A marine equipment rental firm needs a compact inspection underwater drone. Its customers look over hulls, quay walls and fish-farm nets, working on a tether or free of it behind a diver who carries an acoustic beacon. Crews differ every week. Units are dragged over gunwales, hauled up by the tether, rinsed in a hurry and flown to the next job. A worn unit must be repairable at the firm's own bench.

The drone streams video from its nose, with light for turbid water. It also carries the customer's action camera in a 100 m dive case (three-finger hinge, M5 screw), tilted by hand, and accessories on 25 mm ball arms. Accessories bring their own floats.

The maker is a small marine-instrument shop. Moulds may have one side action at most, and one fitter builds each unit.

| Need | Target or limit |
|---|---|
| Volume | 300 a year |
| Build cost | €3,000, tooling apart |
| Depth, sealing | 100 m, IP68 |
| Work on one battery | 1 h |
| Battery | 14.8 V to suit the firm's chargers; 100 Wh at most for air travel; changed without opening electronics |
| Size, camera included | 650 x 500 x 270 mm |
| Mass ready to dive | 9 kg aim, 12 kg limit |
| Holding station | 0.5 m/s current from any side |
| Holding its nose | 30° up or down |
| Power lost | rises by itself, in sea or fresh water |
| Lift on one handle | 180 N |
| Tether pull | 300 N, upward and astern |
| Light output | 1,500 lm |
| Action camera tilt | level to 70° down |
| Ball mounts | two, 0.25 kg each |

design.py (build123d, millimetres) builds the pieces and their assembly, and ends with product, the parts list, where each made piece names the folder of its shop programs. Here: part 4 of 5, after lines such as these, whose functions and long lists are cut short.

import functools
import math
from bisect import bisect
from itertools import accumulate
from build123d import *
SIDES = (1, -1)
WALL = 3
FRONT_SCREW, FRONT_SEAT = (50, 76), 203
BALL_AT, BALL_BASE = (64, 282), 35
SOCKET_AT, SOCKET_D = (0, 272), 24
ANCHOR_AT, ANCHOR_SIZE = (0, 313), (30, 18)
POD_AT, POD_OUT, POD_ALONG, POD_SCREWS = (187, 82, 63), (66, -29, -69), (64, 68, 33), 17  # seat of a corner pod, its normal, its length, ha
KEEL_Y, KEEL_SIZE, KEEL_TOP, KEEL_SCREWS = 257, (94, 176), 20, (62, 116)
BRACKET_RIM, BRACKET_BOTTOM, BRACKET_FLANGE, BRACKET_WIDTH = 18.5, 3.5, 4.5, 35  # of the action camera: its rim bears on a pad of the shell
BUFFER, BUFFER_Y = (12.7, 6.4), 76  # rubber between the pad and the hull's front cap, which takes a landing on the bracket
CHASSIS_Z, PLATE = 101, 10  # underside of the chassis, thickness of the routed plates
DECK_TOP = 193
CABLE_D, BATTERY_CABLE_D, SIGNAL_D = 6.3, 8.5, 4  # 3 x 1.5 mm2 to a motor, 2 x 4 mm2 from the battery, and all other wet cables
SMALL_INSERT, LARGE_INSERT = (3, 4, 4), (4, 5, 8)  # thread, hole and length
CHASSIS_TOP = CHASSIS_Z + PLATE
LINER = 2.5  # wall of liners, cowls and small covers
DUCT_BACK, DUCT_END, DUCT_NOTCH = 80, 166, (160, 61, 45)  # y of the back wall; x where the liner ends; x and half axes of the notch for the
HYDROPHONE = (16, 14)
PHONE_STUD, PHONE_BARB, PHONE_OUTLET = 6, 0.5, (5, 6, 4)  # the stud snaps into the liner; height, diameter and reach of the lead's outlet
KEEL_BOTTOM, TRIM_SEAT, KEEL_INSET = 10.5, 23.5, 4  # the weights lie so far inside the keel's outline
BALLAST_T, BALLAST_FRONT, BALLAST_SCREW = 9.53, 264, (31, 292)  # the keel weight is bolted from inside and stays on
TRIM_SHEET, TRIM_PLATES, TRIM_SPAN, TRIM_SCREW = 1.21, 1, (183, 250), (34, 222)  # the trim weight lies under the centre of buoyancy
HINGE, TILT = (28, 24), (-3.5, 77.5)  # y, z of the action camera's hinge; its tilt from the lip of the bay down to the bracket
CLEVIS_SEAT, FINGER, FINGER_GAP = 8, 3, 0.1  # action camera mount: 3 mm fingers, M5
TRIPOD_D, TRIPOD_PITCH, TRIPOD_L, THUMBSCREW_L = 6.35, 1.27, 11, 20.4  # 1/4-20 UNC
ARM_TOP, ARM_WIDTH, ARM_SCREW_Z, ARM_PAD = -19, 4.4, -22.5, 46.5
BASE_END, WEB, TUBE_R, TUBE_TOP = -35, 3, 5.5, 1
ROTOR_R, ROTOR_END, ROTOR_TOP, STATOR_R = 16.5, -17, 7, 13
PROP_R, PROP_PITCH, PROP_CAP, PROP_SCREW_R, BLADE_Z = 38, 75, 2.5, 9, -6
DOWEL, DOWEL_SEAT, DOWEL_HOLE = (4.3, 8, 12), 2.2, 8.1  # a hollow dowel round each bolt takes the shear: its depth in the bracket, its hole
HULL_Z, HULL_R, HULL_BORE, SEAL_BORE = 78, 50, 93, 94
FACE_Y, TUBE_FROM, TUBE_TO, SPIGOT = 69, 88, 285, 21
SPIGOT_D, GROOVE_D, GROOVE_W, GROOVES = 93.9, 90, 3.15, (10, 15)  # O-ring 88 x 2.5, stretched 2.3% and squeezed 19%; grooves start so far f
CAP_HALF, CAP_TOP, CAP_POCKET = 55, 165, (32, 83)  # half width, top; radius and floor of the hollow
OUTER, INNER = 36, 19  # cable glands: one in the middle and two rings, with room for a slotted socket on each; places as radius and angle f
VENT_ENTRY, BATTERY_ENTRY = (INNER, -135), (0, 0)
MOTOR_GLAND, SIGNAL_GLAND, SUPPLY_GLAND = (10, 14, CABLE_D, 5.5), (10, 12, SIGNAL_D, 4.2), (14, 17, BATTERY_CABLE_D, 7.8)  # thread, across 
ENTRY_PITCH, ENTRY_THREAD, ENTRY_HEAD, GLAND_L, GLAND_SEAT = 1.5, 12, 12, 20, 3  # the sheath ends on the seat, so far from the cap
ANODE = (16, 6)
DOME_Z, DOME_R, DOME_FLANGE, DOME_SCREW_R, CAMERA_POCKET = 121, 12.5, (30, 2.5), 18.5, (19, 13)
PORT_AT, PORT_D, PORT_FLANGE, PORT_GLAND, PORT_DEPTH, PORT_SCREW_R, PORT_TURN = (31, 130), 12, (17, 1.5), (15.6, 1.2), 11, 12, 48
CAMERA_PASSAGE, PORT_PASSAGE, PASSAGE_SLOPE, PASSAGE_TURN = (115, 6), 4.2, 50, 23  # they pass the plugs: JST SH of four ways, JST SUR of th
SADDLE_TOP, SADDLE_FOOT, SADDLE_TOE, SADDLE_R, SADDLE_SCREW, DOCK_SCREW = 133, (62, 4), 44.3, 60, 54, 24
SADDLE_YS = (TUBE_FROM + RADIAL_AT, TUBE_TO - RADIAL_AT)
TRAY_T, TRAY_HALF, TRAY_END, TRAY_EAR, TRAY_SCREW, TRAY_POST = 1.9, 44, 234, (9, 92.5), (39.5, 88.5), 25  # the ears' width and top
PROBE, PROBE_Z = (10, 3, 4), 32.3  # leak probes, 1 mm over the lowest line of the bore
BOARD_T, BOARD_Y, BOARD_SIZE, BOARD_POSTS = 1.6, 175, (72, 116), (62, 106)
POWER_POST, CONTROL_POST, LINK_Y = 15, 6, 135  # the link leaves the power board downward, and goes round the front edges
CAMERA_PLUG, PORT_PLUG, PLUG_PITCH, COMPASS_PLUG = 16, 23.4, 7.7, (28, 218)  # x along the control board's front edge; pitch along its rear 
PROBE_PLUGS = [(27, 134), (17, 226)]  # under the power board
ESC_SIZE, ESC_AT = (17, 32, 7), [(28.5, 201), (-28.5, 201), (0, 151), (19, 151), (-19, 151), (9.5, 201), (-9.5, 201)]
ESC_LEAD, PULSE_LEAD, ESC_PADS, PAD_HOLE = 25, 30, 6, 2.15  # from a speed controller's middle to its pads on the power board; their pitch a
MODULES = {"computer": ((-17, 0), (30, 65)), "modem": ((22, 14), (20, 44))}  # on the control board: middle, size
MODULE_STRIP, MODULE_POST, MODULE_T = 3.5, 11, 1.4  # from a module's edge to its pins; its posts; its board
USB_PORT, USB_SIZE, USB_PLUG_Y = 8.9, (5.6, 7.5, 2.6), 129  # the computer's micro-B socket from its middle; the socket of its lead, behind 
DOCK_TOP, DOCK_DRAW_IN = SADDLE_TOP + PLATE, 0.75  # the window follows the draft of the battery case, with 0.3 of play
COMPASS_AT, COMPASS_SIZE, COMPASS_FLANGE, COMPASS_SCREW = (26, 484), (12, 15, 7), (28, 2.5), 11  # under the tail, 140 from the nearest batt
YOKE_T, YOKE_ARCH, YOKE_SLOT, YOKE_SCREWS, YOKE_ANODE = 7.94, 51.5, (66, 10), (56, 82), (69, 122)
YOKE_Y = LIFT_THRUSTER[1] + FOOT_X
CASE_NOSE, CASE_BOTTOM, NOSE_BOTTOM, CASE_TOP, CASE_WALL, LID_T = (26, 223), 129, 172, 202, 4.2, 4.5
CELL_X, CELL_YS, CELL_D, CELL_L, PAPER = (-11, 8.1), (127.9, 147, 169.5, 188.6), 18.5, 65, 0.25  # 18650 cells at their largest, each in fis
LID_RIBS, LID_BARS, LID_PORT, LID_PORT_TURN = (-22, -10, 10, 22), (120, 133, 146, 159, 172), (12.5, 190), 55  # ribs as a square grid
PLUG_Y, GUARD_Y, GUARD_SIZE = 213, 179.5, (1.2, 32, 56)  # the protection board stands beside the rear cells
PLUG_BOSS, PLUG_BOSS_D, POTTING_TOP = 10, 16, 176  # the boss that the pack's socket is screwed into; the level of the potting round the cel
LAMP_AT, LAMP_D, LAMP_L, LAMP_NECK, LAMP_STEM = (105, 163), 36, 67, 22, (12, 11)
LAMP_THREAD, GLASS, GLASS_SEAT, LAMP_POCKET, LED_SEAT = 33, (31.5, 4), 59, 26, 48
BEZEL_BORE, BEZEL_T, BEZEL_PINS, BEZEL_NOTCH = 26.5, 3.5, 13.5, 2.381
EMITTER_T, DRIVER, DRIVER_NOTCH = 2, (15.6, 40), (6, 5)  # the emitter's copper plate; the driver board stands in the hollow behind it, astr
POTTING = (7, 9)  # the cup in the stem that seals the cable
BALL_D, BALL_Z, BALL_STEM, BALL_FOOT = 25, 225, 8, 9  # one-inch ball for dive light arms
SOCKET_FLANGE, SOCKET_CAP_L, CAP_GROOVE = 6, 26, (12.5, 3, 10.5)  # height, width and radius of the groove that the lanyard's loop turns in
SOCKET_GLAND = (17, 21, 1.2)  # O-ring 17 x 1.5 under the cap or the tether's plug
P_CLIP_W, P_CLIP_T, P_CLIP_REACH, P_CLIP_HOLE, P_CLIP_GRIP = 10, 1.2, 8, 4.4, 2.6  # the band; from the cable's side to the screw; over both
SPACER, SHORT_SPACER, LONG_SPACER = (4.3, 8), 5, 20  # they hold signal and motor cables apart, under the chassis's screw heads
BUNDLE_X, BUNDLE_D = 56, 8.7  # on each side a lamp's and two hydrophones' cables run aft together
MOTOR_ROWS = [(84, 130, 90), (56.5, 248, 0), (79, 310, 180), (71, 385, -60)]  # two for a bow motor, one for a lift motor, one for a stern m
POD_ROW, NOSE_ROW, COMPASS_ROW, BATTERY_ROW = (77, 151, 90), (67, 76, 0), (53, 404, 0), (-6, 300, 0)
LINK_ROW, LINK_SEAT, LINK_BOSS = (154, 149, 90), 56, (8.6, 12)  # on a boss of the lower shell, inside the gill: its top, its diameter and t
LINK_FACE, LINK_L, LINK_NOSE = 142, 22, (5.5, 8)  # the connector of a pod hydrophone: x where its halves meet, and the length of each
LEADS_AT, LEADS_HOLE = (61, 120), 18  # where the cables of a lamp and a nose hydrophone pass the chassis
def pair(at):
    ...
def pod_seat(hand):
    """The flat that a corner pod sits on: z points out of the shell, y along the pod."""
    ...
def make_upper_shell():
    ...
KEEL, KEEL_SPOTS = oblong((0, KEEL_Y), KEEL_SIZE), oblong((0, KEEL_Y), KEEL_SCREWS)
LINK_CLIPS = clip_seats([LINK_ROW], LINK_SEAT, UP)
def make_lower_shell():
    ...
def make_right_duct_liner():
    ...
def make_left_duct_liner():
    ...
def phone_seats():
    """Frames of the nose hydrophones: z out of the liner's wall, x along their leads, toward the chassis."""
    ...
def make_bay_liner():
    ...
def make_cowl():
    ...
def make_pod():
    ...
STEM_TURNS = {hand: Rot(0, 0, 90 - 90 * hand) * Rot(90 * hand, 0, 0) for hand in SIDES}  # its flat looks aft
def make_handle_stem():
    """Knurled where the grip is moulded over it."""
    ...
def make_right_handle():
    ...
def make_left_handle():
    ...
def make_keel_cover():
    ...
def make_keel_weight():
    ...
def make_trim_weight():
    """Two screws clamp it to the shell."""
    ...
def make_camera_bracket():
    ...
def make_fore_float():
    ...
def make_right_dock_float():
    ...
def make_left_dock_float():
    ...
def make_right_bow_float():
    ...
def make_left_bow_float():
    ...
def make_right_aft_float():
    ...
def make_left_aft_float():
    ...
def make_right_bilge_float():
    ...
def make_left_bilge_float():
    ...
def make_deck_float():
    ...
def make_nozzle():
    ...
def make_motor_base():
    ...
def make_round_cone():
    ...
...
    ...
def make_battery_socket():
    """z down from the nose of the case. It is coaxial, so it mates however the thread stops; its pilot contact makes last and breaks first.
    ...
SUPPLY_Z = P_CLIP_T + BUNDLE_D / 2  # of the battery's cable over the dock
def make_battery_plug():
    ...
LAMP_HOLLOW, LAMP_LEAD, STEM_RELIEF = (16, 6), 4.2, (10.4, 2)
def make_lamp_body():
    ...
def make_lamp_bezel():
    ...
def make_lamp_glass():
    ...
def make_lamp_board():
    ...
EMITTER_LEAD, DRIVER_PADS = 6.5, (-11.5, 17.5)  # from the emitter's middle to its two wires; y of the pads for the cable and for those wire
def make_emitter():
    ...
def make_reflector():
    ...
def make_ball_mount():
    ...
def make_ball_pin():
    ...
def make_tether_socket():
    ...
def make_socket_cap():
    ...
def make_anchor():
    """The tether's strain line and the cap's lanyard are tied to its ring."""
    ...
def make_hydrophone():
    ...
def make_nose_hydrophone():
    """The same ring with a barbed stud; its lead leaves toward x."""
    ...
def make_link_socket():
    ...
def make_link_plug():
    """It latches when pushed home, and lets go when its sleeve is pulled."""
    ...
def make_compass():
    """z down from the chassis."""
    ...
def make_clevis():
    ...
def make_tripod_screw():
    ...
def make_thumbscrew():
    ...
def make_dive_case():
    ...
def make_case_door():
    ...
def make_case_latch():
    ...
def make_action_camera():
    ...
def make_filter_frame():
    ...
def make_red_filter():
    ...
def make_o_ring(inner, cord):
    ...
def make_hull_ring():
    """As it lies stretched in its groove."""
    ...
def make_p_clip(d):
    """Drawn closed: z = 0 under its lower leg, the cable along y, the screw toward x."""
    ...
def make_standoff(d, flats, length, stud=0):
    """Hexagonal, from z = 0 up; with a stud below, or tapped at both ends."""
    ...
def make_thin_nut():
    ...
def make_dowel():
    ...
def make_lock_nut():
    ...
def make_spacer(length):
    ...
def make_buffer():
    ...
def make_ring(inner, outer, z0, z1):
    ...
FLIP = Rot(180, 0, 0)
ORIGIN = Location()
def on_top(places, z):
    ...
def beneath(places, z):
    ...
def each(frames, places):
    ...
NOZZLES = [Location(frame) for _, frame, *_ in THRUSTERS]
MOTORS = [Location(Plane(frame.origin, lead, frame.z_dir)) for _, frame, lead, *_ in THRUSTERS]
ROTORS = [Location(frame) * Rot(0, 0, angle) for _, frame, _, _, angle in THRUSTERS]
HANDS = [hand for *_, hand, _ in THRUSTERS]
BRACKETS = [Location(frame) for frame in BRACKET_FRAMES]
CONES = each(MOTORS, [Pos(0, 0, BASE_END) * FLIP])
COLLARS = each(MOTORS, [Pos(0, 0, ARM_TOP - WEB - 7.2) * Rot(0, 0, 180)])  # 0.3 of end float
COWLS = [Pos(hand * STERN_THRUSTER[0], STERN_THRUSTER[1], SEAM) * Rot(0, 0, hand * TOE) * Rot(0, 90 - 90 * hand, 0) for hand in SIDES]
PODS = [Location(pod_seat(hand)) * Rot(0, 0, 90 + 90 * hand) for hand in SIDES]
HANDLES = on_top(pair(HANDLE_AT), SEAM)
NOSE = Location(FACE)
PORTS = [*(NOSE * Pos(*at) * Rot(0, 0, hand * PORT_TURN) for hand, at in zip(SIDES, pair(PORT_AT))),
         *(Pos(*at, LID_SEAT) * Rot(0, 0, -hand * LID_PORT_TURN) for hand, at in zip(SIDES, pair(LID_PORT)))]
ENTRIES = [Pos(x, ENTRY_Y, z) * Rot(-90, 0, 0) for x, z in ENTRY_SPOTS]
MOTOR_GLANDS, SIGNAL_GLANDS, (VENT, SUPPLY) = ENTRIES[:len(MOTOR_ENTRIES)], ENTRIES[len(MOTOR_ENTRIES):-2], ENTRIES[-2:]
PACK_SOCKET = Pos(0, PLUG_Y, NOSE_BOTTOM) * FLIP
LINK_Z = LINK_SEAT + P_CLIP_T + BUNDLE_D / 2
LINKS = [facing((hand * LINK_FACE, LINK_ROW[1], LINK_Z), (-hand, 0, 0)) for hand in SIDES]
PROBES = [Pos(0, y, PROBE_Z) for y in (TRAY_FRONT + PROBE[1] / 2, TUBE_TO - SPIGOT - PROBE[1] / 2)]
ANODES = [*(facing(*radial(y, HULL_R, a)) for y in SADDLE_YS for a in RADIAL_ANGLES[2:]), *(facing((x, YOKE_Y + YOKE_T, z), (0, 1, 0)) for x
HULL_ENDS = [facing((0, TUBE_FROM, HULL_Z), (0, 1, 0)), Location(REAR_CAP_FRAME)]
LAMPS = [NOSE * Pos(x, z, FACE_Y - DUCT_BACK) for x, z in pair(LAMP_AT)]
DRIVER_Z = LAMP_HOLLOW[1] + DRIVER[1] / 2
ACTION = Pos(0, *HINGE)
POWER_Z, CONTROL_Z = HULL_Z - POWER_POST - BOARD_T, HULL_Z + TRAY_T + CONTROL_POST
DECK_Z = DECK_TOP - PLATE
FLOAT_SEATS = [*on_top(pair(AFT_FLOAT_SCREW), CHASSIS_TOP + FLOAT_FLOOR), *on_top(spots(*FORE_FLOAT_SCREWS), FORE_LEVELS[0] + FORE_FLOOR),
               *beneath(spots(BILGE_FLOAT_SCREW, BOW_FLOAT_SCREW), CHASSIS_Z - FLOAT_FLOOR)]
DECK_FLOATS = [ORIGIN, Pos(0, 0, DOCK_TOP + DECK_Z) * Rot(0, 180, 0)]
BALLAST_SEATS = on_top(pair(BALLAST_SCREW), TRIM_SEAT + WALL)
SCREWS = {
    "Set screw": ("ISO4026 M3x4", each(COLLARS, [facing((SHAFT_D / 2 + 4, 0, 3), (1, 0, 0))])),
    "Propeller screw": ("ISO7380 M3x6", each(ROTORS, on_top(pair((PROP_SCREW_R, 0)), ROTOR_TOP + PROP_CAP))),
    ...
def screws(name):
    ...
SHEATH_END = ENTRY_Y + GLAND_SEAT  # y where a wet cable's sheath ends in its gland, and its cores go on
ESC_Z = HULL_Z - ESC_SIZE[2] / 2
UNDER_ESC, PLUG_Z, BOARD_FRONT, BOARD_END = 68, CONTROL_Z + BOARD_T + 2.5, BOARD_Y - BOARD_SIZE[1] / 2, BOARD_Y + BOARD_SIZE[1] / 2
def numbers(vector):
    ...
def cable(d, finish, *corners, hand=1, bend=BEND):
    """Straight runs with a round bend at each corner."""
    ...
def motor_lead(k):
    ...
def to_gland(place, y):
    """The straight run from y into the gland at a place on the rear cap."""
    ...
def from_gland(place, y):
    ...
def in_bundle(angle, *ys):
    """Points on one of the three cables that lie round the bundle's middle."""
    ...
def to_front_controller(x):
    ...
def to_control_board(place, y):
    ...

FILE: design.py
def wet_cables():
    """From each unit through its clips to its gland on the rear cap."""
    sheath, screened, pod = "black rubber", "blue rubber", pod_seat(1)
    lift, tail, bow, stern = (motor_lead(k) for k in (0, 2, 3, 5))
    (bow_x, bow_y, _), (flank_x, *_), (lift_x, *_), _ = MOTOR_ROWS
    low, high, supply = CHASSIS_Z - LONG_SPACER - P_CLIP_T, CHASSIS_Z - SHORT_SPACER - P_CLIP_T - SIGNAL_D / 2, DOCK_TOP + SUPPLY_Z
    motor, compass, nose = low - CABLE_D / 2, low - SIGNAL_D / 2, CHASSIS_TOP + P_CLIP_T + SIGNAL_D / 2
    cables = [cable(CABLE_D, sheath, tail, (0, 345, tail[2]), *to_gland((OUTER, 180), 345)),
              cable(BATTERY_CABLE_D, "red rubber", (0, PLUG_Y + 14, supply), (0, 236, supply), (BATTERY_ROW[0], 270, supply), (BATTERY_ROW[0], 344, supply), *to_gland(BATTERY_ENTRY, 344)),
              cable(SIGNAL_D, "yellow rubber", (*SOCKET_AT, DECK_TOP - 18), (*SOCKET_AT, 160), (4, 333, 160), *to_gland((OUTER, 0), 333)),
              cable(SIGNAL_D, "grey rubber", (*COMPASS_AT, CHASSIS_Z - COMPASS_SIZE[2]), (*COMPASS_AT, compass), (COMPASS_ROW[0], 445, compass), (COMPASS_ROW[0], 393, compass),
                    *to_gland((INNER, 135), 345))]
    for hand, seat in zip(SIDES, phone_seats()):
        outlet, away = (seat.from_local_coords((HYDROPHONE[0] / 2 + PHONE_OUTLET[2] + run, 0, PHONE_OUTLET[0])) for run in (-3, 6))
        cables += [cable(CABLE_D, sheath, lift, (lift[0], 264, lift[2]), (lift_x, 294, motor), (lift_x, 338, motor), *to_gland((OUTER, 90), 338), hand=hand),
                   cable(CABLE_D, sheath, bow, (*bow[:2], 58), (132, bow_y, 58), (bow_x + 12, bow_y, motor), (flank_x, bow_y, motor), (flank_x, 259, motor), (71, 305, 58), (71, 338, 56),
                         *to_gland((OUTER, 120), 338), hand=hand),
                   cable(CABLE_D, sheath, stern, (*stern[:2], motor), (58, 377.5, motor), *to_gland((OUTER, 150), 342), hand=hand),
                   cable(SIGNAL_D, sheath, (LAMP_AT[0], DUCT_BACK - LAMP_HOLLOW[1] - DRIVER_NOTCH[1], LAMP_AT[1]), (LAMP_AT[0], 105, LAMP_AT[1]), (103, 106, 126), (57.5, LEADS_AT[1], 126),
                         (57.5, LEADS_AT[1], 88), *in_bundle(240, 150, 323), *to_gland((OUTER, 60), 323), hand=hand),
                   cable(SIGNAL_D, screened, *((abs(p.X), p.Y, p.Z) for p in (outlet, away)), (NOSE_ROW[0], away.Y + 3, nose), (NOSE_ROW[0], 86, nose), (65, 115, nose), (63, 128, 93),
                         *in_bundle(120, 146, 329), *to_gland((OUTER, 30), 329), hand=hand),
                   cable(SIGNAL_D, screened, pod.origin - pod.z_dir * WALL, pod.origin - pod.z_dir * 14.5, (181.5, LINK_ROW[1], LINK_Z), (LINK_FACE + LINK_L, LINK_ROW[1], LINK_Z), hand=hand),
                   cable(SIGNAL_D, screened, (LINK_FACE - LINK_L, LINK_ROW[1], LINK_Z), (106, LINK_ROW[1], LINK_Z), (93, POD_ROW[1], high), (66, POD_ROW[1], high), *in_bundle(0, 158.7, 335),
                         *to_gland((INNER, 45), 335), hand=hand)]
    return cables


def dry_cables():
    """The cores that come through the rear cap, the leads of the front cap with a loop for opening it, and the wiring of tray, lamps and battery."""
    sheath, grey, face, guard, (mouth, way, *_) = "black rubber", "grey plastic", ESC_AT[0][1] + ESC_SIZE[1] / 2, GUARD.position, port_passages()[0]
    (front, rear), under, probe = PROBE_PLUGS, POWER_Z - 4.3, PROBE_Z + PROBE[2] / 2
    usb, guard_top, pins, behind = Vector(MODULES["computer"][0]) + Vector(USB_MOUTH) + Vector(0, BOARD_Y, CONTROL_Z + BOARD_T), guard.Z + GUARD_SIZE[2], NOSE_BOTTOM + PLUG_BOSS, 198.8
    loop = [(*LID_PORT, 199.6), (5, 197, 199.6), (5, 215, 199.6), (-5, 215, 198), (-5, behind - 0.2, 197.3), (guard.X, behind - 0.2, 197.3), (guard.X, 190, 197.3)]
    cables = [cable(5, sheath, *from_gland((OUTER, 180), 258), (0, 240, UNDER_ESC), *to_front_controller(0)),
              cable(3, "yellow rubber", *from_gland((OUTER, 0), 258), *to_control_board(0, 242)),
              cable(2, grey, *from_gland((INNER, 135), 268), (23, 262, 82), (24, 256, 102), (24, 244, 104), (*COMPASS_PLUG, 104), (*COMPASS_PLUG, PLUG_Z + 2)),
              cable(3, grey, (0, BOARD_FRONT, PLUG_Z), (0, 102, PLUG_Z), (0, 102, 56), (0, 118, 43), (0, LINK_Y, 43), (0, LINK_Y, POWER_Z - 8)),  # twenty wires, laid flat
              cable(2, grey, (0, FACE_Y + CAMERA_POCKET[1], CAMERA_PASSAGE[0]), (0, 138, CAMERA_PASSAGE[0] - 2), (12, 138, 103), (12, 90, 103), (CAMERA_PLUG, 90, PLUG_Z - 1), (CAMERA_PLUG, BOARD_FRONT, PLUG_Z - 1)),
              cable(2, sheath, usb, (7, usb.Y, usb.Z), (7, 160, usb.Z), (CAMERA_PLUG, 146, usb.Z), (CAMERA_PLUG, USB_PLUG_Y, usb.Z), (CAMERA_PLUG, USB_PLUG_Y, PLUG_Z + 2)),
              cable(1.2, "white plastic", (0, TRAY_FRONT + PROBE[1], probe), (0, 124, probe), (*front, 46), (*front, under)),
              cable(1.2, "white plastic", (0, TUBE_TO - SPIGOT - PROBE[1], probe), (0, 254, probe), (*rear, 42), (*rear, under)),
              *(cable(1, finish, (guard.X, GUARD_Y + GUARD_SIZE[1] / 2, z), (guard.X, behind, z), (x, behind, z), (x, PLUG_Y, z), (x, PLUG_Y, pins))  # copper straps 1 x 5
                for x, z, finish in ((2, 185.5, "red rubber"), (-2, 191.5, sheath))),
              cable(0.8, "white plastic", (guard.X, 193.5, guard_top), (guard.X, 193.5, 195.6), (guard.X, behind, 195.6), (0, behind, 195.6), (0, PLUG_Y + 3, 195.6), (0, PLUG_Y + 3, pins)),
              # The switch's pair hangs out through its hole while the lid is welded; it is plugged in outside, and the loop goes back into the nose of the case
              *(cable(0.6, finish, (loop[0][0] + by.X, loop[0][1] + by.Y, LID_SEAT - 6.5), *(Vector(p) + by for p in loop), (loop[-1][0] + by.X, loop[-1][1] + by.Y, guard_top))
                for finish, by in ((grey, Vector()), ("white plastic", Vector(0.5, 0.4, -0.5)))),
              *(cable(d, finish, (x + by, y - ESC_SIZE[1] / 2, ESC_Z), (x + by, y - run, ESC_Z), (x + by, y - run, POWER_Z + BOARD_T)) for x, y in ESC_AT
                for d, finish, by, run in ((2.5, "red rubber", ESC_PADS / 2, ESC_LEAD), (2.5, sheath, -ESC_PADS / 2, ESC_LEAD), (1, "white plastic", 0, PULSE_LEAD)))]
    for hand, pole in zip(SIDES, (sheath, "red rubber")):
        pads = DUCT_BACK - DRIVER_Z - DRIVER_PADS[1]
        cables += [cable(3.6, pole, (1.9, SHEATH_END, HULL_Z), (1.9, 268, HULL_Z), (5.5, 248, under), (3.6, BOARD_END, under), hand=hand),
                   cable(5, sheath, *from_gland((OUTER, 90), 258), (23, 239, ESC_Z), (23, face, ESC_Z), hand=hand),
                   cable(5, sheath, *from_gland((OUTER, 120), 258), (19, 239, UNDER_ESC), *to_front_controller(19), hand=hand),
                   cable(5, sheath, *from_gland((OUTER, 150), 256), (9.5, 239, ESC_Z), (9.5, face, ESC_Z), hand=hand),
                   cable(3, sheath, *from_gland((OUTER, 60), 258), *to_control_board(3, 242), hand=hand),
                   cable(3, "blue rubber", *from_gland((OUTER, 30), 258), *to_control_board(2, 242), hand=hand),
                   cable(3, "blue rubber", *from_gland((INNER, 45), 258), *to_control_board(1, 242), hand=hand),
                   cable(1.6, grey, mouth + way * 1.2, mouth + way * 41, (20, 106, 66), (20, 88, 66), (PORT_PLUG, 88, PLUG_Z - 1.5), (PORT_PLUG, BOARD_FRONT, PLUG_Z - 1.5), hand=hand),
                   *(cable(0.8, pole, (x + hand * 2.1, pads, height + hand * BOARD_T / 2), (x, pads, height + hand * EMITTER_LEAD), (x, DUCT_BACK - LED_SEAT - EMITTER_T, height + hand * EMITTER_LEAD))
                     for x, height in pair(LAMP_AT))]
    return cables


# ======== Order of assembly
ABOVE, BELOW, AHEAD, ASTERN = (0, 0, 1), (0, 0, -1), (0, -1, 0), (0, 1, 0)
PROPELLERS = [f"{'Right' if hand > 0 else 'Left'} propeller-{HANDS[:k + 1].count(hand)}" for k, hand in enumerate(HANDS)]
ACTION_CAMERA = ["Dive case-1", "Case door-1", "Case latch-1", "Action camera-1", "Filter frame-1", "Red filter-1"]


def copies(name, last, first=1):
    return [f"{name}-{k}" for k in range(first, last + 1)]


def put(way, travel, *names):
    return {"put": list(names), "from": numbers(way), "travel": travel}


def group(name, first, *steps):
    return {"group": name, "steps": [{"put": [first]}, *steps]}


def drive_in(name, travel, count=None, lot=1):
    """The screws of one name, or the lot-th so many of them: a step for each way that they point."""
    ways, numbered = {}, list(enumerate(SCREWS[name][1], 1))
    for k, place in numbered[(lot - 1) * count:lot * count] if count else numbered:
        ways.setdefault(tuple(numbers(place.z_axis.direction)), []).append(f"{name}-{k}")
    return [put(way, travel, *names) for way, names in ways.items()]


def thruster_steps(k):
    name, frame, *_ = THRUSTERS[k - 1]
    axis = frame.z_dir
    bracket = [put(frame.x_dir, 10, f"Thruster bracket-{k - 2}"), *drive_in("Foot screw", 35, 4, k - 2), put(BELOW, 10, *copies("Dowel", 3 * k - 6, 3 * k - 8))] if k > 2 else []
    return group(name, f"Motor base-{k}", put(axis, 10, f"Bush-{2 * k - 1}"), put(-axis, 20, f"Bush-{2 * k}"), put(axis, 45, f"Stator-{k}", f"Rotor-{k}"),
                 put(-axis, 20, f"Collar-{k}"), *drive_in("Set screw", 20, 1, k), put(axis, 30, PROPELLERS[k - 1]), *drive_in("Propeller screw", 10, 2, k),
                 put(-axis, 10, f"Round cone-{k}"), *drive_in("Cone screw", 30, 2, k), put(axis, 45, f"Nozzle-{k}"), *drive_in("Arm screw", 12, 4, k), *bracket)


def lamp_steps(k, side):
    return group(f"{side.lower()} lamp", f"Lamp body-{k}", put(AHEAD, 65, f"Lamp board-{k}"), *(put(AHEAD, 25, f"{name}-{k}") for name in ("Emitter", "Reflector", "Lamp O-ring", "Lamp glass", "Lamp bezel")),
                 {"put": [f"Lamp potting-{k}"], "in_place": "poured"}, put(ASTERN, 95, f"{side} duct liner-1"), put(ASTERN, 15, f"Thin nut-{k}"))


def assembly_order():
    wet, washers = [name for name, *_ in THRUSTERS], len(BRACKET_SPOTS + YOKE_SPOTS)
    return [
        *(thruster_steps(k) for k in range(1, 8)), lamp_steps(1, "Right"), lamp_steps(2, "Left"),
        # a grip is moulded over its stem
        *(group(f"{side.lower()} handle", f"Handle stem-{k}", put((hand, 0, 0), 30, f"{side} handle-1")) for k, hand, side in ((1, 1, "Right"), (2, -1, "Left"))),
        group("yoke", "Yoke-1", put(AHEAD, 20, "@right handle", "@left handle"), *drive_in("Handle screw", 25), put(AHEAD, 20, "@right lift", "@left lift"), *drive_in("Lift screw", 20),
              put(ASTERN, 10, *copies("Anode", 6, 5)), *drive_in("Anode screw", 20)),
        group("front cap", "Front cap-1", put(AHEAD, 20, "Camera-1", "Dome O-ring-1", *copies("Port O-ring", 2)), put(AHEAD, 15, "Dome-1", "Sonar-1", "Depth sensor-1"),
              put(AHEAD, 15, "Dome ring-1", *copies("Port ring", 2)), *drive_in("Face screw", 12), put(ASTERN, 15, *copies("Hull O-ring", 2)), put(ABOVE, 12, *copies("Shell post", 2))),
        group("control board", "Control board-1", put(ABOVE, 15, *copies("Module post", len(MODULE_SPOTS))), *drive_in("Module screw", 10, len(MODULE_SPOTS)),
              put(ABOVE, 15, "Computer-1", "Modem-1"), *drive_in("Module screw", 10, len(MODULE_SPOTS), 2)),
        group("tray", "Rear cap-1", put(ASTERN, 5, *copies("Entry O-ring", len(ENTRIES) - 1), "Supply O-ring-1"), put(ASTERN, 20, "Vent plug-1"),
              put(AHEAD, 15, *copies("Hull O-ring", 4, 3)), put(AHEAD, 10, *copies("Tray post", 2), "Leak probe-2"), put(AHEAD, 10, "Tray-1"), *drive_in("Tray screw", 12),
              put(AHEAD, 10, "Tray ring-1"), put(ASTERN, 5, "Leak probe-1"), put(BELOW, 15, *copies("Speed controller", 7), *copies("Power post", 4)), put(ABOVE, 10, *copies("Control post", 4)),
              put(BELOW, 20, "Power board-1"), put(ABOVE, 20, "@control board"), *drive_in("Board screw", 20)),
        group("bay liner", "Bay liner-1", *(put(seat.z_dir, 10, f"Nose hydrophone-{k}") for k, seat in enumerate(phone_seats(), 1))),
        group("deck", "Deck-1", put(ABOVE, 20, *copies("Ball mount", 2), "Tether socket-1", "Anchor-1"), put(BELOW, 20, *copies("Ball pin", 2), *copies("Ball washer", 2), "Thin nut-3"),
              *drive_in("Ball screw", 25), *drive_in("Anchor screw", 25), put(ABOVE, 15, *copies("Ball ring", 2), "Socket O-ring-1")),
        group("dock", "Battery dock-1", put(ABOVE, 10, "Battery plug-1", "Wide clip-1", *copies("Deck post", 4)), *drive_in("Socket screw", 30), *drive_in("Short clip screw", 20, 1),
              *drive_in("Post screw", 25, 4)),
        # The tray stands on the rear cap, so that every cable is led through its gland, terminated and clipped in the open. Then the tube slides on from ahead;
        # it comes off the same way, and no gland is opened for it
        group("chassis", "Chassis-1", put(ABOVE, 15, *copies("Saddle", 2)), *drive_in("Saddle screw", 20), put(BELOW, 20, "Compass-1"), *drive_in("Compass screw", 20),
              *(put(ABOVE, 110, f"@{name}") for name in wet[2:]), *drive_in("Bracket screw", 40), put(ABOVE, 110, "@yoke"),
              put(BELOW, 15, *copies("Wide washer", washers)), put(BELOW, 15, *copies("Bracket nut", len(BRACKET_SPOTS))), *drive_in("Yoke screw", 25),
              put(ABOVE, 40, "@dock"), *drive_in("Dock screw", 25), put(ABOVE, 45, *copies("Deck float", 2)), put(ABOVE, 15, "@deck"), *drive_in("Post screw", 25, 2, 3),
              put(ABOVE, 15, *copies("Narrow clip", 2)), put(ABOVE, 20, *copies("Short clip screw", 3, 2)), put(AHEAD, 80, "@right lamp", "@left lamp"), *drive_in("Liner screw", 15),
              put(BELOW, 105, "@tray"),
              *({"put": names, "path": [[0, ENTRY_THREAD + GLAND_L + 2, 0], [0, 0, -110]]} for names in (copies("Signal penetrator", len(SIGNAL_GLANDS)), ["Supply penetrator-1"], copies("Penetrator", len(MOTOR_GLANDS)))),
              put(BELOW, 15, *copies("Short spacer", len(HIGH_EYES))), put(BELOW, 15, *copies("Wide clip", 5, 2), *copies("Narrow clip", 4, 3)), *drive_in("Clip screw", 20),
              put(BELOW, 15, *copies("Long spacer", len(LOW_EYES))), put(BELOW, 15, *copies("Motor clip", len(MOTOR_CLIPS)), "Narrow clip-5"), *drive_in("Long clip screw", 35),
              put(AHEAD, 250, "Hull tube-1"), put(AHEAD, 90, "@front cap"), *drive_in("Upper hull screw", 25),
              *(put(place.z_axis.direction, 10, f"Anode-{k}") for k, place in enumerate(ANODES[:4], 1)), *drive_in("Lower hull screw", 20),
              put(AHEAD, 40, "@bay liner"), *drive_in("Bay screw", 70),
              put(ABOVE, 100, "Right dock float-1", "Left dock float-1", "Right aft float-1", "Left aft float-1"), put(ABOVE, 45, "Fore float-1"),
              put(BELOW, 80, "Right bilge float-1", "Left bilge float-1", "Right bow float-1", "Left bow float-1"),
              put(ABOVE, 70, *copies("Wide washer", washers + 6, washers + 1)), put(BELOW, 60, *copies("Wide washer", washers + 10, washers + 7)),
              *drive_in("Float screw", 90), *drive_in("Long float screw", 70)),
        group("battery", "Battery case-1", put(BELOW, 5, f"Entry O-ring-{len(ENTRIES)}"), put(BELOW, 12, "Battery socket-1"),
              put(ABOVE, 75, "Cells-1", *copies("Cell wrap", 2), "Board insulator-1", "Protection board-1"),
              {"put": ["Front cell potting-1", "Rear cell potting-1"], "in_place": "poured"}, put(ABOVE, 35, "Battery lid-1"), put(ABOVE, 8, *copies("Port O-ring", 4, 3)),
              put(ABOVE, 10, "Battery switch-1", "Relief valve-1"), put(ABOVE, 8, *copies("Port ring", 4, 3)), *drive_in("Lid screw", 10)),
        group("camera mount", "Camera bracket-1", put(ABOVE, 15, "Clevis-1"), put(BELOW, 15, "Tripod screw-1")),
        {"put": ["Lower shell-1"]},
        *(put(pod_seat(hand).z_dir, 10, *copies("Insert", 2 * k, 2 * k - 1), f"Hydrophone-{k}") for k, hand in enumerate(SIDES, 1)),
        put(ABOVE, 20, *copies("Wide clip", 7, 6)), *(put((-hand, 0, 0), 25, f"Link socket-{k}") for k, hand in enumerate(SIDES, 1)), put(ABOVE, 20, *copies("Short clip screw", 5, 4)),
        put(BELOW, 10, *copies("Insert", 8, 5), *copies("Trim insert", 2)), put(BELOW, 25, "Keel weight-1"), put(ABOVE, 10, *copies("Wide washer", washers + 12, washers + 11)), *drive_in("Ballast screw", 20),
        *(put(BELOW, 25, name) for name in copies("Trim weight", TRIM_PLATES)), *drive_in("Trim screw", 20),
        put(BELOW, 25, "Keel cover-1", "@camera mount"), *drive_in("Keel screw", 25), *drive_in("Mount screw", 25), put(ABOVE, 20, "Buffer-1"),
        put(ABOVE, 100, "@chassis"), *drive_in("Tower screw", 110),
        *(put((-hand, 0, 0), 10, f"Link plug-{k}") for k, hand in enumerate(SIDES, 1)),  # through the gills
        *(put(Plane(place).x_dir, 120, f"Cowl-{k}") for k, place in enumerate(COWLS, 1)), *drive_in("Cowl screw", 40),
        put(ABOVE, 125, "Upper shell-1"), *drive_in("Seam screw", 80), *drive_in("Front top screw", 25), *drive_in("Rear top screw", 40),
        *(put(pod_seat(hand).z_dir, 25, f"Pod-{k}") for k, hand in enumerate(SIDES, 1)), *drive_in("Pod screw", 30),
        put(AHEAD, 70, *ACTION_CAMERA), put((-1, 0, 0), 25, "Thumbscrew-1"),
        put(ABOVE, 20, "Socket cap-1"), put(ABOVE, 95, "@battery"),
    ]


def made(name, material, finish, **more):
    return {name: {"folder": name.lower().replace(" ", "_"), "material": material, "finish": finish, **more}}


def bought(name, as_sold, material, finish, grams, *threads):
    """threads: male or not, diameter, pitch, from, to."""
    listed = {"threads": [dict(zip(("male", "d", "pitch", "from", "to"), thread)) for thread in threads]} if threads else {}
    return {name: {"bought": as_sold, "material": material, "finish": finish, "grams": grams, **listed}}


def on_axis(male, d, pitch, z0, z1):
    return male, d, pitch, [0, 0, z0], [0, 0, z1]


if __name__ == "__main__":
    cowl, pod, stem, weight, deck_float = make_cowl(), make_pod(), make_handle_stem(), make_trim_weight(), make_deck_float()
    hydrophone, nose_hydrophone, link_socket, link_plug, probe, emitter = make_hydrophone(), make_nose_hydrophone(), make_link_socket(), make_link_plug(), make_leak_probe(), make_emitter()
    motor_gland, signal_gland, anode, lock_nut, tray_post = make_gland(*MOTOR_GLAND), make_gland(*SIGNAL_GLAND), make_ring(4.3, ANODE[0], 0, ANODE[1]), make_lock_nut(), make_standoff(3, 5.5, TRAY_POST, 6)
    nozzle, base, cone, bracket, right_propeller, left_propeller = make_nozzle(), make_motor_base(), make_round_cone(), make_thruster_bracket(), make_right_propeller(), make_left_propeller()
    stator, rotor, bush, collar, dowel = make_stator(), make_rotor(), make_bush(), make_collar(), make_dowel()
    port, port_ring, hull_ring, controller, saddle, ball, pin = make_port(), make_port_ring(), make_hull_ring(), make_speed_controller(), make_saddle(), make_ball_mount(), make_ball_pin()
    lamp, bezel, glass, lamp_board, reflector, nut = make_lamp_body(), make_lamp_bezel(), make_lamp_glass(), make_lamp_board(), make_reflector(), make_thin_nut()
    deck_post, shell_post, power_post, control_post = make_standoff(4, 7, DECK_Z - DOCK_TOP), make_standoff(4, 7, FRONT_SEAT - WALL - CAP_TOP, 8), make_standoff(3, 5.5, POWER_POST), make_standoff(3, 5.5, CONTROL_POST, 6)
    wide_washer, ball_washer, potting = make_ring(4.3, 12, 0, 1), make_ring(5.3, 10, 0, 1), make_ring(SIGNAL_D, POTTING[0] - 0.04, 0, POTTING[1])
    insert, trim_insert = (make_ring(thread, hole, -length, 0) for thread, hole, length in (SMALL_INSERT, LARGE_INSERT))
    module_post, wrap = make_standoff(2.5, 5, MODULE_POST), make_cell_wrap()
    wide_clip, motor_clip, narrow_clip = (make_p_clip(d) for d in (BUNDLE_D, CABLE_D, SIGNAL_D))
    short_spacer, long_spacer = make_spacer(SHORT_SPACER), make_spacer(LONG_SPACER)
    assembly = Compound(children=[
        ORIGIN * make_lower_shell(),  # Lower shell-1
        ORIGIN * make_upper_shell(),  # Upper shell-1
        ORIGIN * make_right_duct_liner(),  # Right duct liner-1
        ORIGIN * make_left_duct_liner(),  # Left duct liner-1
        ORIGIN * make_bay_liner(),  # Bay liner-1
        *[place * cowl for place in COWLS],  # Cowl
        *[place * pod for place in PODS],  # Pod
        HANDLES[0] * make_right_handle(),  # Right handle-1
        HANDLES[1] * make_left_handle(),  # Left handle-1
        *[place * STEM_TURNS[hand] * stem for hand, place in zip(SIDES, HANDLES)],  # Handle stem
        ORIGIN * make_keel_cover(),  # Keel cover-1
        Pos(0, 0, TRIM_SEAT - BALLAST_T) * make_keel_weight(),  # Keel weight-1
        *[Pos(0, 0, TRIM_SEAT - k * TRIM_SHEET) * weight for k in range(1, TRIM_PLATES + 1)],  # Trim weight
        ORIGIN * make_camera_bracket(),  # Camera bracket-1
        Pos(0, BUFFER_Y, BRACKET_RIM + WALL) * make_buffer(),  # Buffer-1
        ORIGIN * make_fore_float(),  # Fore float-1
        ORIGIN * make_right_aft_float(),  # Right aft float-1
        ORIGIN * make_left_aft_float(),  # Left aft float-1
        ORIGIN * make_right_bilge_float(),  # Right bilge float-1
        ORIGIN * make_left_bilge_float(),  # Left bilge float-1
        ORIGIN * make_right_bow_float(),  # Right bow float-1
        ORIGIN * make_left_bow_float(),  # Left bow float-1
        ORIGIN * make_right_dock_float(),  # Right dock float-1
        ORIGIN * make_left_dock_float(),  # Left dock float-1
        *[place * deck_float for place in DECK_FLOATS],  # Deck float
        Pos(0, 0, CHASSIS_Z) * make_chassis(),  # Chassis-1
        Pos(0, 0, SADDLE_TOP) * make_battery_dock(),  # Battery dock-1
        Pos(0, 0, DECK_Z) * make_deck(),  # Deck-1
        NOSE * Pos(0, 0, FACE_Y - YOKE_Y - YOKE_T) * make_yoke(),  # Yoke-1
        *[place * nozzle for place in NOZZLES],  # Nozzle
        *[place * base for place in MOTORS],  # Motor base
        *[place * cone for place in CONES],  # Round cone
        *[place * bracket for place in BRACKETS],  # Thruster bracket
        *[place * dowel for place in on_top(BRACKET_SPOTS, CHASSIS_TOP + DOWEL_SEAT)],  # Dowel
        *[place * stator for place in MOTORS],  # Stator
        *[place * rotor for place in ROTORS],  # Rotor
        *[place * bush for place in each(MOTORS, [Pos(0, 0, TUBE_TOP), Pos(0, 0, ARM_TOP - WEB) * FLIP])],  # Bush
        *[place * collar for place in COLLARS],  # Collar
        *[place * right_propeller for place, hand in zip(ROTORS, HANDS) if hand > 0],  # Right propeller
        *[place * left_propeller for place, hand in zip(ROTORS, HANDS) if hand < 0],  # Left propeller
        ORIGIN * make_front_cap(),  # Front cap-1
        HULL_ENDS[0] * make_hull_tube(),  # Hull tube-1
        HULL_ENDS[1] * make_rear_cap(),  # Rear cap-1
        *[place * Pos(0, 0, at + GROOVE_W / 2) * hull_ring for place in HULL_ENDS for at in GROOVES],  # Hull O-ring
        *[NOSE * Pos(0, 0, FACE_Y - y - PLATE / 2) * saddle for y in SADDLE_YS],  # Saddle
        NOSE * Pos(0, DOME_Z, -CAMERA_POCKET[1]) * make_camera(),  # Camera-1
        NOSE * Pos(0, DOME_Z, -DOME_FLANGE[1] - DOME_GROOVE[2] / 2) * make_o_ring(22, 1.5),  # Dome O-ring-1
        NOSE * Pos(0, DOME_Z) * make_dome(),  # Dome-1
        NOSE * Pos(0, DOME_Z) * Rot(0, 0, 30) * make_dome_ring(),  # Dome ring-1
        PORTS[0] * port,  # Sonar-1
        PORTS[1] * port,  # Depth sensor-1
        PORTS[2] * port,  # Battery switch-1
        PORTS[3] * port,  # Relief valve-1
        *[place * Pos(0, 0, -PORT_FLANGE[1] - PORT_GLAND[1] / 2) * make_o_ring(12, 1.5) for place in PORTS],  # Port O-ring
        *[place * port_ring for place in PORTS],  # Port ring
        *[place * motor_gland for place in MOTOR_GLANDS],  # Penetrator
        *[place * signal_gland for place in SIGNAL_GLANDS],  # Signal penetrator
        SUPPLY * make_gland(*SUPPLY_GLAND),  # Supply penetrator-1
        VENT * make_vent_plug(),  # Vent plug-1
        *[place * Pos(0, 0, 0.6) * make_o_ring(10, 1.5) for place in [*ENTRIES[:-1], PACK_SOCKET]],  # Entry O-ring
        SUPPLY * Pos(0, 0, 0.6) * make_o_ring(14, 1.5),  # Supply O-ring-1
        *[place * wide_clip for place in BATTERY_CLIPS + BUNDLE_CLIPS + LINK_CLIPS],  # Wide clip
        *[place * motor_clip for place in MOTOR_CLIPS],  # Motor clip
        *[place * narrow_clip for place in NOSE_CLIPS + POD_CLIPS + COMPASS_CLIPS],  # Narrow clip
        *[place * FLIP * short_spacer for place in HIGH_EYES],  # Short spacer
        *[place * FLIP * long_spacer for place in LOW_EYES],  # Long spacer
        *[place * anode for place in ANODES],  # Anode
        ORIGIN * make_tray(),  # Tray-1
        NOSE * Pos(0, HULL_Z, FACE_Y - TRAY_FRONT) * make_tray_ring(),  # Tray ring-1
        *[Pos(x, TUBE_TO - SPIGOT, z) * Rot(90, 0, 0) * tray_post for x, z in pair(TRAY_SCREW)],  # Tray post
        *[place * probe for place in PROBES],  # Leak probe
        Pos(0, BOARD_Y, POWER_Z + BOARD_T) * Rot(0, 180, 0) * make_power_board(),  # Power board-1
        Pos(0, BOARD_Y, CONTROL_Z) * make_control_board(),  # Control board-1
        *[place * controller for place in beneath(ESC_AT, HULL_Z)],  # Speed controller
        Pos(0, BOARD_Y) * Pos(*MODULES["computer"][0], CONTROL_Z + BOARD_T) * make_computer(),  # Computer-1
        Pos(0, BOARD_Y) * Pos(*MODULES["modem"][0], CONTROL_Z + BOARD_T) * make_modem(),  # Modem-1
        *[place * power_post for place in beneath(BOARD_SPOTS, HULL_Z)],  # Power post
        *[place * control_post for place in on_top(BOARD_SPOTS, HULL_Z + TRAY_T)],  # Control post
        *[place * module_post for place in on_top(MODULE_SPOTS, CONTROL_Z + BOARD_T)],  # Module post
        *[place * deck_post for place in on_top(POST_SPOTS, DOCK_TOP)],  # Deck post
        *[place * shell_post for place in on_top(pair(FRONT_SCREW), CAP_TOP)],  # Shell post
        ORIGIN * make_battery_case(),  # Battery case-1
        ORIGIN * make_battery_lid(),  # Battery lid-1
        ORIGIN * make_cell_pack(),  # Cells-1

        *[Pos(sum(CELL_X) / 2, sum(ys) / 2, CELL_Z) * wrap for ys in (CELL_YS[:2], CELL_YS[2:])],  # Cell wrap
        GUARD * Pos(-(GUARD_SIZE[0] + PAPER) / 2, 0) * make_board_insulator(),  # Board insulator-1
        GUARD * make_protection_board(),  # Protection board-1
        ORIGIN * make_cell_potting(CELL_YS[:2]),  # Front cell potting-1
        ORIGIN * make_cell_potting(CELL_YS[2:]),  # Rear cell potting-1
        PACK_SOCKET * make_battery_socket(),  # Battery socket-1
        Pos(0, PLUG_Y, DOCK_TOP) * make_battery_plug(),  # Battery plug-1
        *[place * lamp for place in LAMPS],  # Lamp body
        *[place * Pos(0, BOARD_T / 2, DRIVER_Z) * Rot(90, 0, 0) * lamp_board for place in LAMPS],  # Lamp board
        *[place * Pos(0, 0, LED_SEAT) * emitter for place in LAMPS],  # Emitter
        *[place * Pos(0, 0, LED_SEAT + EMITTER_T) * reflector for place in LAMPS],  # Reflector
        *[place * Pos(0, 0, GLASS_SEAT - 0.6) * make_o_ring(26, 1.5) for place in LAMPS],  # Lamp O-ring
        *[place * Pos(0, 0, GLASS_SEAT) * glass for place in LAMPS],  # Lamp glass
        *[place * Pos(0, 0, GLASS_SEAT + GLASS[1]) * bezel for place in LAMPS],  # Lamp bezel
        *[place * Pos(0, 0, -LAMP_STEM[1]) * potting for place in LAMPS],  # Lamp potting
        *[place * nut for place in [*each(LAMPS, [Pos(0, 0, -LINER) * FLIP]), *beneath([SOCKET_AT], DECK_Z)]],  # Thin nut
        *[place * ball for place in on_top(pair(BALL_AT), DECK_TOP)],  # Ball mount
        *[place * make_o_ring(23, 1.5) for place in on_top(pair(BALL_AT), BALL_Z)],  # Ball ring
        *[place * pin for place in on_top(PIN_SPOTS, DECK_Z)],  # Ball pin
        Pos(*SOCKET_AT, DECK_TOP) * make_tether_socket(),  # Tether socket-1
        Pos(*SOCKET_AT, DECK_TOP + SOCKET_FLANGE - SOCKET_GLAND[2] / 2) * make_o_ring(17, 1.5),  # Socket O-ring-1
        Pos(*SOCKET_AT, DECK_TOP + SOCKET_FLANGE) * make_socket_cap(),  # Socket cap-1
        Pos(*ANCHOR_AT, DECK_TOP) * make_anchor(),  # Anchor-1
        *[place * hydrophone for place in PODS],  # Hydrophone
        *[Location(seat) * nose_hydrophone for seat in phone_seats()],  # Nose hydrophone
        *[place * link_socket for place in LINKS],  # Link socket
        *[place * link_plug for place in LINKS],  # Link plug
        Pos(*COMPASS_AT, CHASSIS_Z) * FLIP * make_compass(),  # Compass-1
        ACTION * make_clevis(),  # Clevis-1
        Pos(0, HINGE[0], BRACKET_BOTTOM) * FLIP * make_tripod_screw(),  # Tripod screw-1
        ACTION * Pos(-2.5 * FINGER - 2 * FINGER_GAP, 0, 0) * Rot(0, -90, 0) * Rot(0, 0, 90) * make_thumbscrew(),  # Thumbscrew-1
        ACTION * make_dive_case(),  # Dive case-1
        ACTION * make_case_door(),  # Case door-1
        ACTION * make_case_latch(),  # Case latch-1
        ACTION * make_action_camera(),  # Action camera-1
        ACTION * make_filter_frame(),  # Filter frame-1
        ACTION * make_red_filter(),  # Red filter-1
        *[place * insert for place in each(PODS, [Pos(0, POD_SCREWS), Pos(0, -POD_SCREWS)]) + beneath(KEEL_SPOTS, KEEL_TOP)],  # Insert
        *[place * trim_insert for place in beneath(pair(TRIM_SCREW), TRIM_SEAT)],  # Trim insert
        *[place * wide_washer for place in beneath(BRACKET_SPOTS + YOKE_SPOTS, CHASSIS_Z) + FLOAT_SEATS + BALLAST_SEATS],  # Wide washer
        *[place * lock_nut for place in beneath(BRACKET_SPOTS, CHASSIS_Z - 1)],  # Bracket nut
        *[place * ball_washer for place in beneath(pair(BALL_AT), DECK_Z)],  # Ball washer
        *[place * screw for place, screw in screws("Set screw")],  # Set screw
        *[place * screw for place, screw in screws("Propeller screw")],  # Propeller screw
        *[place * screw for place, screw in screws("Cone screw")],  # Cone screw
        *[place * screw for place, screw in screws("Arm screw")],  # Arm screw
        *[place * screw for place, screw in screws("Foot screw")],  # Foot screw
        *[place * screw for place, screw in screws("Lift screw")],  # Lift screw
        *[place * screw for place, screw in screws("Bracket screw")],  # Bracket screw
        *[place * screw for place, screw in screws("Face screw")],  # Face screw
        *[place * screw for place, screw in screws("Bay screw")],  # Bay screw
        *[place * screw for place, screw in screws("Tray screw")],  # Tray screw
        *[place * screw for place, screw in screws("Board screw")],  # Board screw
        *[place * screw for place, screw in screws("Module screw")],  # Module screw
        *[place * screw for place, screw in screws("Upper hull screw")],  # Upper hull screw
        *[place * screw for place, screw in screws("Lower hull screw")],  # Lower hull screw
        *[place * screw for place, screw in screws("Anode screw")],  # Anode screw
        *[place * screw for place, screw in screws("Saddle screw")],  # Saddle screw
        *[place * screw for place, screw in screws("Handle screw")],  # Handle screw
        *[place * screw for place, screw in screws("Yoke screw")],  # Yoke screw
        *[place * screw for place, screw in screws("Liner screw")],  # Liner screw
        *[place * screw for place, screw in screws("Dock screw")],  # Dock screw
        *[place * screw for place, screw in screws("Socket screw")],  # Socket screw
        *[place * screw for place, screw in screws("Post screw")],  # Post screw
        *[place * screw for place, screw in screws("Ball screw")],  # Ball screw
        *[place * screw for place, screw in screws("Anchor screw")],  # Anchor screw
        *[place * screw for place, screw in screws("Float screw")],  # Float screw
        *[place * screw for place, screw in screws("Long float screw")],  # Long float screw
        *[place * screw for place, screw in screws("Compass screw")],  # Compass screw
        *[place * screw for place, screw in screws("Tower screw")],  # Tower screw
        *[place * screw for place, screw in screws("Clip screw")],  # Clip screw
        *[place * screw for place, screw in screws("Long clip screw")],  # Long clip screw
        *[place * screw for place, screw in screws("Short clip screw")],  # Short clip screw
        *[place * screw for place, screw in screws("Ballast screw")],  # Ballast screw
        *[place * screw for place, screw in screws("Trim screw")],  # Trim screw
        *[place * screw for place, screw in screws("Keel screw")],  # Keel screw
        *[place * screw for place, screw in screws("Mount screw")],  # Mount screw
        *[place * screw for place, screw in screws("Cowl screw")],  # Cowl screw
        *[place * screw for place, screw in screws("Seam screw")],  # Seam screw
        *[place * screw for place, screw in screws("Front top screw")],  # Front top screw
        *[place * screw for place, screw in screws("Rear top screw")],  # Rear top screw
        *[place * screw for place, screw in screws("Pod screw")],  # Pod screw
        *[place * screw for place, screw in screws("Lid screw")],  # Lid screw
    ])

    orange, black, gloss, anodised, stainless = "#e8562a plastic", "black plastic", "#0c0c0e plastic", "black anodised", "stainless steel 316"
    alloy, nylon, bezel_thread = "aluminium 6061-T6", "PA6-GF30", {"d": LAMP_THREAD, "pitch": 1}
    motor = "flooded brushless outer-rotor motor kit 33 x 24, 14.8 V 25 A 350 W, epoxy-potted stator with cable 3 x 1.5 mm2, vented rotor with 5 mm shaft"
    pack = ("lithium-ion pack 4S2P of high-drain 18650 cells (3 Ah, 30 A, 18 milliohm) in fish paper, 14.8 V 6 Ah 89 Wh, with thermistor and 40 A protection board; "
            "the board's output is on only while its switch input and its pilot input are both closed; switch lead 90 long with plug JST SH")
    supply_link = "coaxial wet-mate power connector, two poles of 40 A and a pilot contact"
    phone_link = "keyed push-pull underwater cable connector 8.7 mm, two poles, for signals, 100 m: socket and plug"
    motor_entry, signal_entry, supply_entry = (f"compression cable penetrator M{d} x 1.5, {flats} across flats, for a {cable_d} mm cable, 100 m" for d, flats, cable_d, _ in (MOTOR_GLAND, SIGNAL_GLAND, SUPPLY_GLAND))
    entry_thread, supply_thread = (on_axis(True, d, ENTRY_PITCH, 0, -ENTRY_THREAD) for d in ENTRY_HOLES)
    action = "action camera with its own battery, in a 100 m dive case with red filter"
    rotors = {name: [f"Rotor-{k}", f"Collar-{k}", f"Set screw-{k}", PROPELLERS[k - 1], *copies("Propeller screw", 2 * k, 2 * k - 1)] for k, (name, *_) in enumerate(THRUSTERS, 1)}
    lifts, levels = list(rotors)[:3], list(rotors)[3:]
    product = {
        "name": "Compact underwater inspection drone",
        "yearly": 300,
        "pieces": {
            **made("Lower shell", "ASA", orange), **made("Upper shell", "ASA", orange), **made("Camera bracket", "ASA", orange),
            **made("Right duct liner", "ASA", gloss), **made("Left duct liner", "ASA", gloss), **made("Bay liner", "ASA", gloss),
            **made("Cowl", "ASA", black), **made("Pod", "ASA", black), **made("Keel cover", "ASA", black),
            **made("Keel weight", stainless, "stainless steel"), **made("Trim weight", stainless, "stainless steel"), **made("Yoke", alloy, anodised), **made("Tray ring", "ABS", black),
            **made("Right handle", nylon, black), **made("Left handle", nylon, black), **made("Handle stem", alloy, anodised),
            **made("Fore float", "foam", "black foam"), **made("Right aft float", "foam", "black foam"), **made("Left aft float", "foam", "black foam"),
            **made("Right bilge float", "foam", "black foam"), **made("Left bilge float", "foam", "black foam"),
            **made("Right bow float", "foam", "black foam"), **made("Left bow float", "foam", "black foam"), **made("Deck float", "foam", "black foam"),
            **made("Right dock float", "foam", "black foam"), **made("Left dock float", "foam", "black foam"),
            **made("Chassis", "HDPE", black), **made("Battery dock", "HDPE", black), **made("Deck", "HDPE", black), **made("Saddle", "HDPE", black),
            **made("Nozzle", "PC", gloss), **made("Motor base", "PC", gloss), **made("Round cone", "PC", gloss), **made("Thruster bracket", nylon, black),
            **made("Right propeller", "PC", "#c8b01e plastic"), **made("Left propeller", "PC", "#c8b01e plastic"),
            **made("Front cap", alloy, anodised), **made("Hull tube", alloy, anodised), **made("Rear cap", alloy, anodised),
            **made("Dome ring", "aluminium 5052-H32", anodised), **made("Port ring", "aluminium 5052-H32", anodised), **made("Tray", "aluminium 5052-H32", "aluminium"),
            **made("Power board", "FR4", "green plastic"), **made("Control board", "FR4", "green plastic"), **made("Lamp board", "FR4", "green plastic"),
            **made("Battery case", "PBT-GF30", black), **made("Battery lid", "PBT-GF30", black),
            **made("Lamp body", alloy, anodised, threads=[{"male": False, **bezel_thread, "from": [0, 0, LAMP_L], "to": [0, 0, GLASS_SEAT + 2]}]),
            **made("Lamp bezel", alloy, "aluminium", threads=[{"male": True, **bezel_thread, "from": [0, 0, 0], "to": [0, 0, BEZEL_T]}]),
            **made("Ball mount", alloy, anodised), **made("Socket cap", "acetal (POM)", black), **made("Anchor", "PA12", black),
            **bought("Stator", motor, "copper", black, 55),
            **bought("Rotor", motor, "stainless steel 430", "blackened steel", 65.5, *((False, 3, 0.5, [x, 0, ROTOR_TOP], [x, 0, 2.5]) for x, _ in pair((PROP_SCREW_R, 0)))),
            **bought("Bush", "flanged plain bush 5 x 7 x 5, flange 11, plastic, for running in water", "acetal (POM)", "dark grey plastic", 0.24),
            **bought("Dowel", "hollow dowel 8 x 4.3 x 12, glass-filled nylon", nylon, black, 0.57),
            **bought("Collar", "DIN 705 A 5 shaft collar", stainless, "stainless steel", 2.6, (False, 3, 0.5, [5, 0, 3], [2.5, 0, 3])),
            **bought("Speed controller", "reversible brushless speed controller 7-26 V 30 A, sensorless, with heat spreader", "FR4", "blue plastic", 16),
            **bought("Computer", "single-board video computer 30 x 65 of the Raspberry Pi Zero pattern, 5 V 3 W, with micro-B USB host socket and a lead from it to JST SH", "FR4", "green plastic", 14),
            **bought("Modem", "two-wire tether modem module, 5 V 1 W", "FR4", "blue plastic", 8),
            **bought("Camera", "1080p low-light USB camera module with M12 wide-angle lens, 5 V 1 W, plug JST SH", "ABS", gloss, 9),
            **bought("Dome", "optical dome port 25 mm with flange, 100 m", "PC", "clear", 3.6),
            **bought("Sonar", "obstacle sonar cartridge 12 mm, 5 V 0.5 W, 100 m, serial, three wires with plug JST SUR", "PC", gloss, 4),
            **bought("Depth sensor", "pressure and temperature sensor cartridge 12 mm, 30 bar, 5 V, serial, three wires with plug JST SUR", stainless, gloss, 6),
            **bought("Battery switch", "sealed piezo switch cartridge 12 mm, latching (press on, press off), 24 V 0.2 A, 100 m, with socket JST SH in its back", alloy, black, 3),
            **bought("Relief valve", "battery vent check valve cartridge 12 mm, opens at 0.5 bar", alloy, black, 3),
            **bought("Penetrator", motor_entry, alloy, anodised, 8, entry_thread), **bought("Signal penetrator", signal_entry, alloy, anodised, 7, entry_thread),
            **bought("Supply penetrator", supply_entry, alloy, anodised, 12, supply_thread),
            **bought("Link socket", phone_link, "TPU", "black rubber", 1.6), **bought("Link plug", phone_link, "TPU", "black rubber", 2),
            **{name: {"bought": f"nylon P-clip for cables of {span} mm, band 10 x 1.2, hole 4.4", "material": "PA6", "finish": black, "grams": grams, "flexible": True}
               for name, span, grams in (("Wide clip", "8 to 9", 0.8), ("Motor clip", "6 to 6.5", 0.7), ("Narrow clip", "3.5 to 4", 0.55))},
            **bought("Short spacer", "round spacer M4 x 5, bore 4.3, outside 8, nylon", "PA6", black, 0.2), **bought("Long spacer", "round spacer M4 x 20, bore 4.3, outside 8, nylon", "PA6", black, 0.8),
            **bought("Vent plug", "vacuum test vent with plug M10 x 1.5", alloy, "red anodised", 7, entry_thread),
            **bought("Anode", "zinc button anode 16 x 6 for M4, with a steel sleeve that takes the screw's load", "zinc", "zinc steel", 8),
            **bought("Leak probe", "self-adhesive leak probe 10 x 4, two wires with plug JST GH", "FR4", "white plastic", 0.3),
            **bought("Compass", "three-axis magnetometer, 3.3 V, I2C, potted for 100 m, with cable", "TPU", "black rubber", 3),
            **bought("Emitter", "white LED 6 V 2 A, 1100 lm at 1.3 A, on a copper-core board 25.4 x 2", "copper", "#d9d27a plastic", 9),
            **bought("Front cell potting", "heat-conducting polyurethane potting compound, 1 W/m K", "TPU", "grey rubber", 27),
            **bought("Rear cell potting", "heat-conducting polyurethane potting compound, 1 W/m K", "TPU", "grey rubber", 23),
            **bought("Cells", pack, "steel DC01", "green plastic", 385), **bought("Protection board", pack, "FR4", "green plastic", 12),
            **bought("Cell wrap", pack, "card", "grey plastic", 4), **bought("Board insulator", pack, "card", "grey plastic", 0.5),
            **bought("Battery socket", f"{supply_link}: shrouded bulkhead socket M10 x 1.5 with nylon locking patch", "titanium grade 2", "stainless steel", 11, on_axis(True, 10, 1.5, 0, -PLUG_BOSS)),
            **bought("Battery plug", f"{supply_link}: pin with flange and cable 2 x 4 mm2", "PBT-GF30", black, 14),
            **bought("Tether socket", "underwater bulkhead connector, two poles, M12 x 1, coupling M16 x 1.5, with moulded cable", alloy, anodised, 18,
                     on_axis(True, 12, 1, 0, -18), on_axis(True, 16, 1.5, SOCKET_FLANGE, SOCKET_FLANGE + 9)),
            **bought("Hydrophone", "piezo hydrophone 16 x 14, potted, with screened cable", "TPU", "black rubber", 6),
            **bought("Nose hydrophone", "piezo hydrophone 16 x 14, potted, with barbed stud for a 6 mm hole and screened cable", "TPU", "black rubber", 6),
            **bought("Buffer", "self-adhesive polyurethane bumper 12.7 x 6.4, 70 Shore A", "TPU", "black rubber", 0.95),
            **bought("Lamp potting", "polyurethane potting compound", "TPU", "black rubber", 0.25),
            **bought("Lamp glass", "tempered glass disc 31.5 x 4", "glass", "clear", 7.8), **bought("Reflector", "LED reflector 26 mm", alloy, "chrome", 2.6),
            **bought("Clevis", "action camera mount, three fingers, with captive M5 nut and 1/4-20 socket", "PC", black, 7, (False, 5, 0.8, [7.7, 0, 0], [12.7, 0, 0]),
                     on_axis(False, TRIPOD_D, TRIPOD_PITCH, CLEVIS_SEAT - HINGE[1], CLEVIS_SEAT - HINGE[1] + 7.2)),
            **bought("Tripod screw", "camera screw 1/4-20 UNC x 11, hexagon socket, with nylon locking patch", stainless, "stainless steel", 4, on_axis(True, TRIPOD_D, TRIPOD_PITCH, 0, -TRIPOD_L)),
            **bought("Thumbscrew", "action camera thumbscrew M5", stainless, black, 9, on_axis(True, 5, 0.8, 0, -THUMBSCREW_L)),
            **bought("Dive case", action, "PC", "clear", 70), **bought("Case door", action, "PC", "clear", 11), **bought("Action camera", action, "ABS", "dark grey plastic", 117),
            **bought("Case latch", action, "PC", black, 5), **bought("Filter frame", action, "PC", black, 5), **bought("Red filter", action, "acrylic", "#4a0f0c plastic", 4),
            **bought("Deck post", "hexagon standoff M4 x 40, female-female, 7 across flats, stainless", stainless, "stainless steel", 9.5, on_axis(False, 4, 0.7, 0, 20), on_axis(False, 4, 0.7, 40, 20)),
            **bought("Shell post", "male-female hexagon standoff M4 x 35 + 8, 7 across flats, stainless", stainless, "stainless steel", 11, on_axis(True, 4, 0.7, 0, -8), on_axis(False, 4, 0.7, 35, 21)),
            **bought("Tray post", "male-female hexagon standoff M3 x 25 + 6, 5.5 across flats, aluminium", alloy, "aluminium", 1.6, on_axis(True, 3, 0.5, 0, -6), on_axis(False, 3, 0.5, 25, 11)),
            **bought("Power post", "brass board spacer M3 x 15, tapped through", "brass", "brass", 2.64, on_axis(False, 3, 0.5, 0, 7.5), on_axis(False, 3, 0.5, 15, 7.5)),
            **bought("Control post", "brass board spacer M3 x 6, with 6 mm stud", "brass", "brass", 1.41, on_axis(True, 3, 0.5, 0, -6), on_axis(False, 3, 0.5, 6, 1)),
            **bought("Module post", "brass board spacer M2.5 x 11, 5 across flats, tapped through", "brass", "brass", 1.55, on_axis(False, 2.5, 0.45, 0, 5.5), on_axis(False, 2.5, 0.45, 11, 5.5)),
            **bought("Wide washer", "large washer ISO7093 M4, 12 x 1, stainless", stainless, "stainless steel", 0.8),
            "Insert": {"bought": "INSERT M3x4"}, "Trim insert": {"bought": "INSERT M4x8"},
            **{name: {"bought": f"ORING {size}", "material": "rubber NBR"} for name, size in
               (("Hull O-ring", "88x2.5"), ("Dome O-ring", "22x1.5"), ("Port O-ring", "12x1.5"), ("Entry O-ring", "10x1.5"), ("Supply O-ring", "14x1.5"),
                ("Lamp O-ring", "26x1.5"), ("Socket O-ring", "17x1.5"), ("Ball ring", "23x1.5"))},
            **{name: {"bought": standard, "material": stainless, "finish": "stainless steel"} for name, standard in
               {"Ball pin": "ISO2338 4x16", "Thin nut": "ISO4035 M12x1 with nylon locking patch", "Ball washer": "ISO7089 M5", "Bracket nut": "ISO10511 M4",
                **{name: standard + " with nylon locking patch" * standard.startswith("ISO") for name, (standard, _) in SCREWS.items()}}.items()},
        },
        "bodies": {"hull": ["Lower shell-1"], **rotors, "action camera": ACTION_CAMERA},
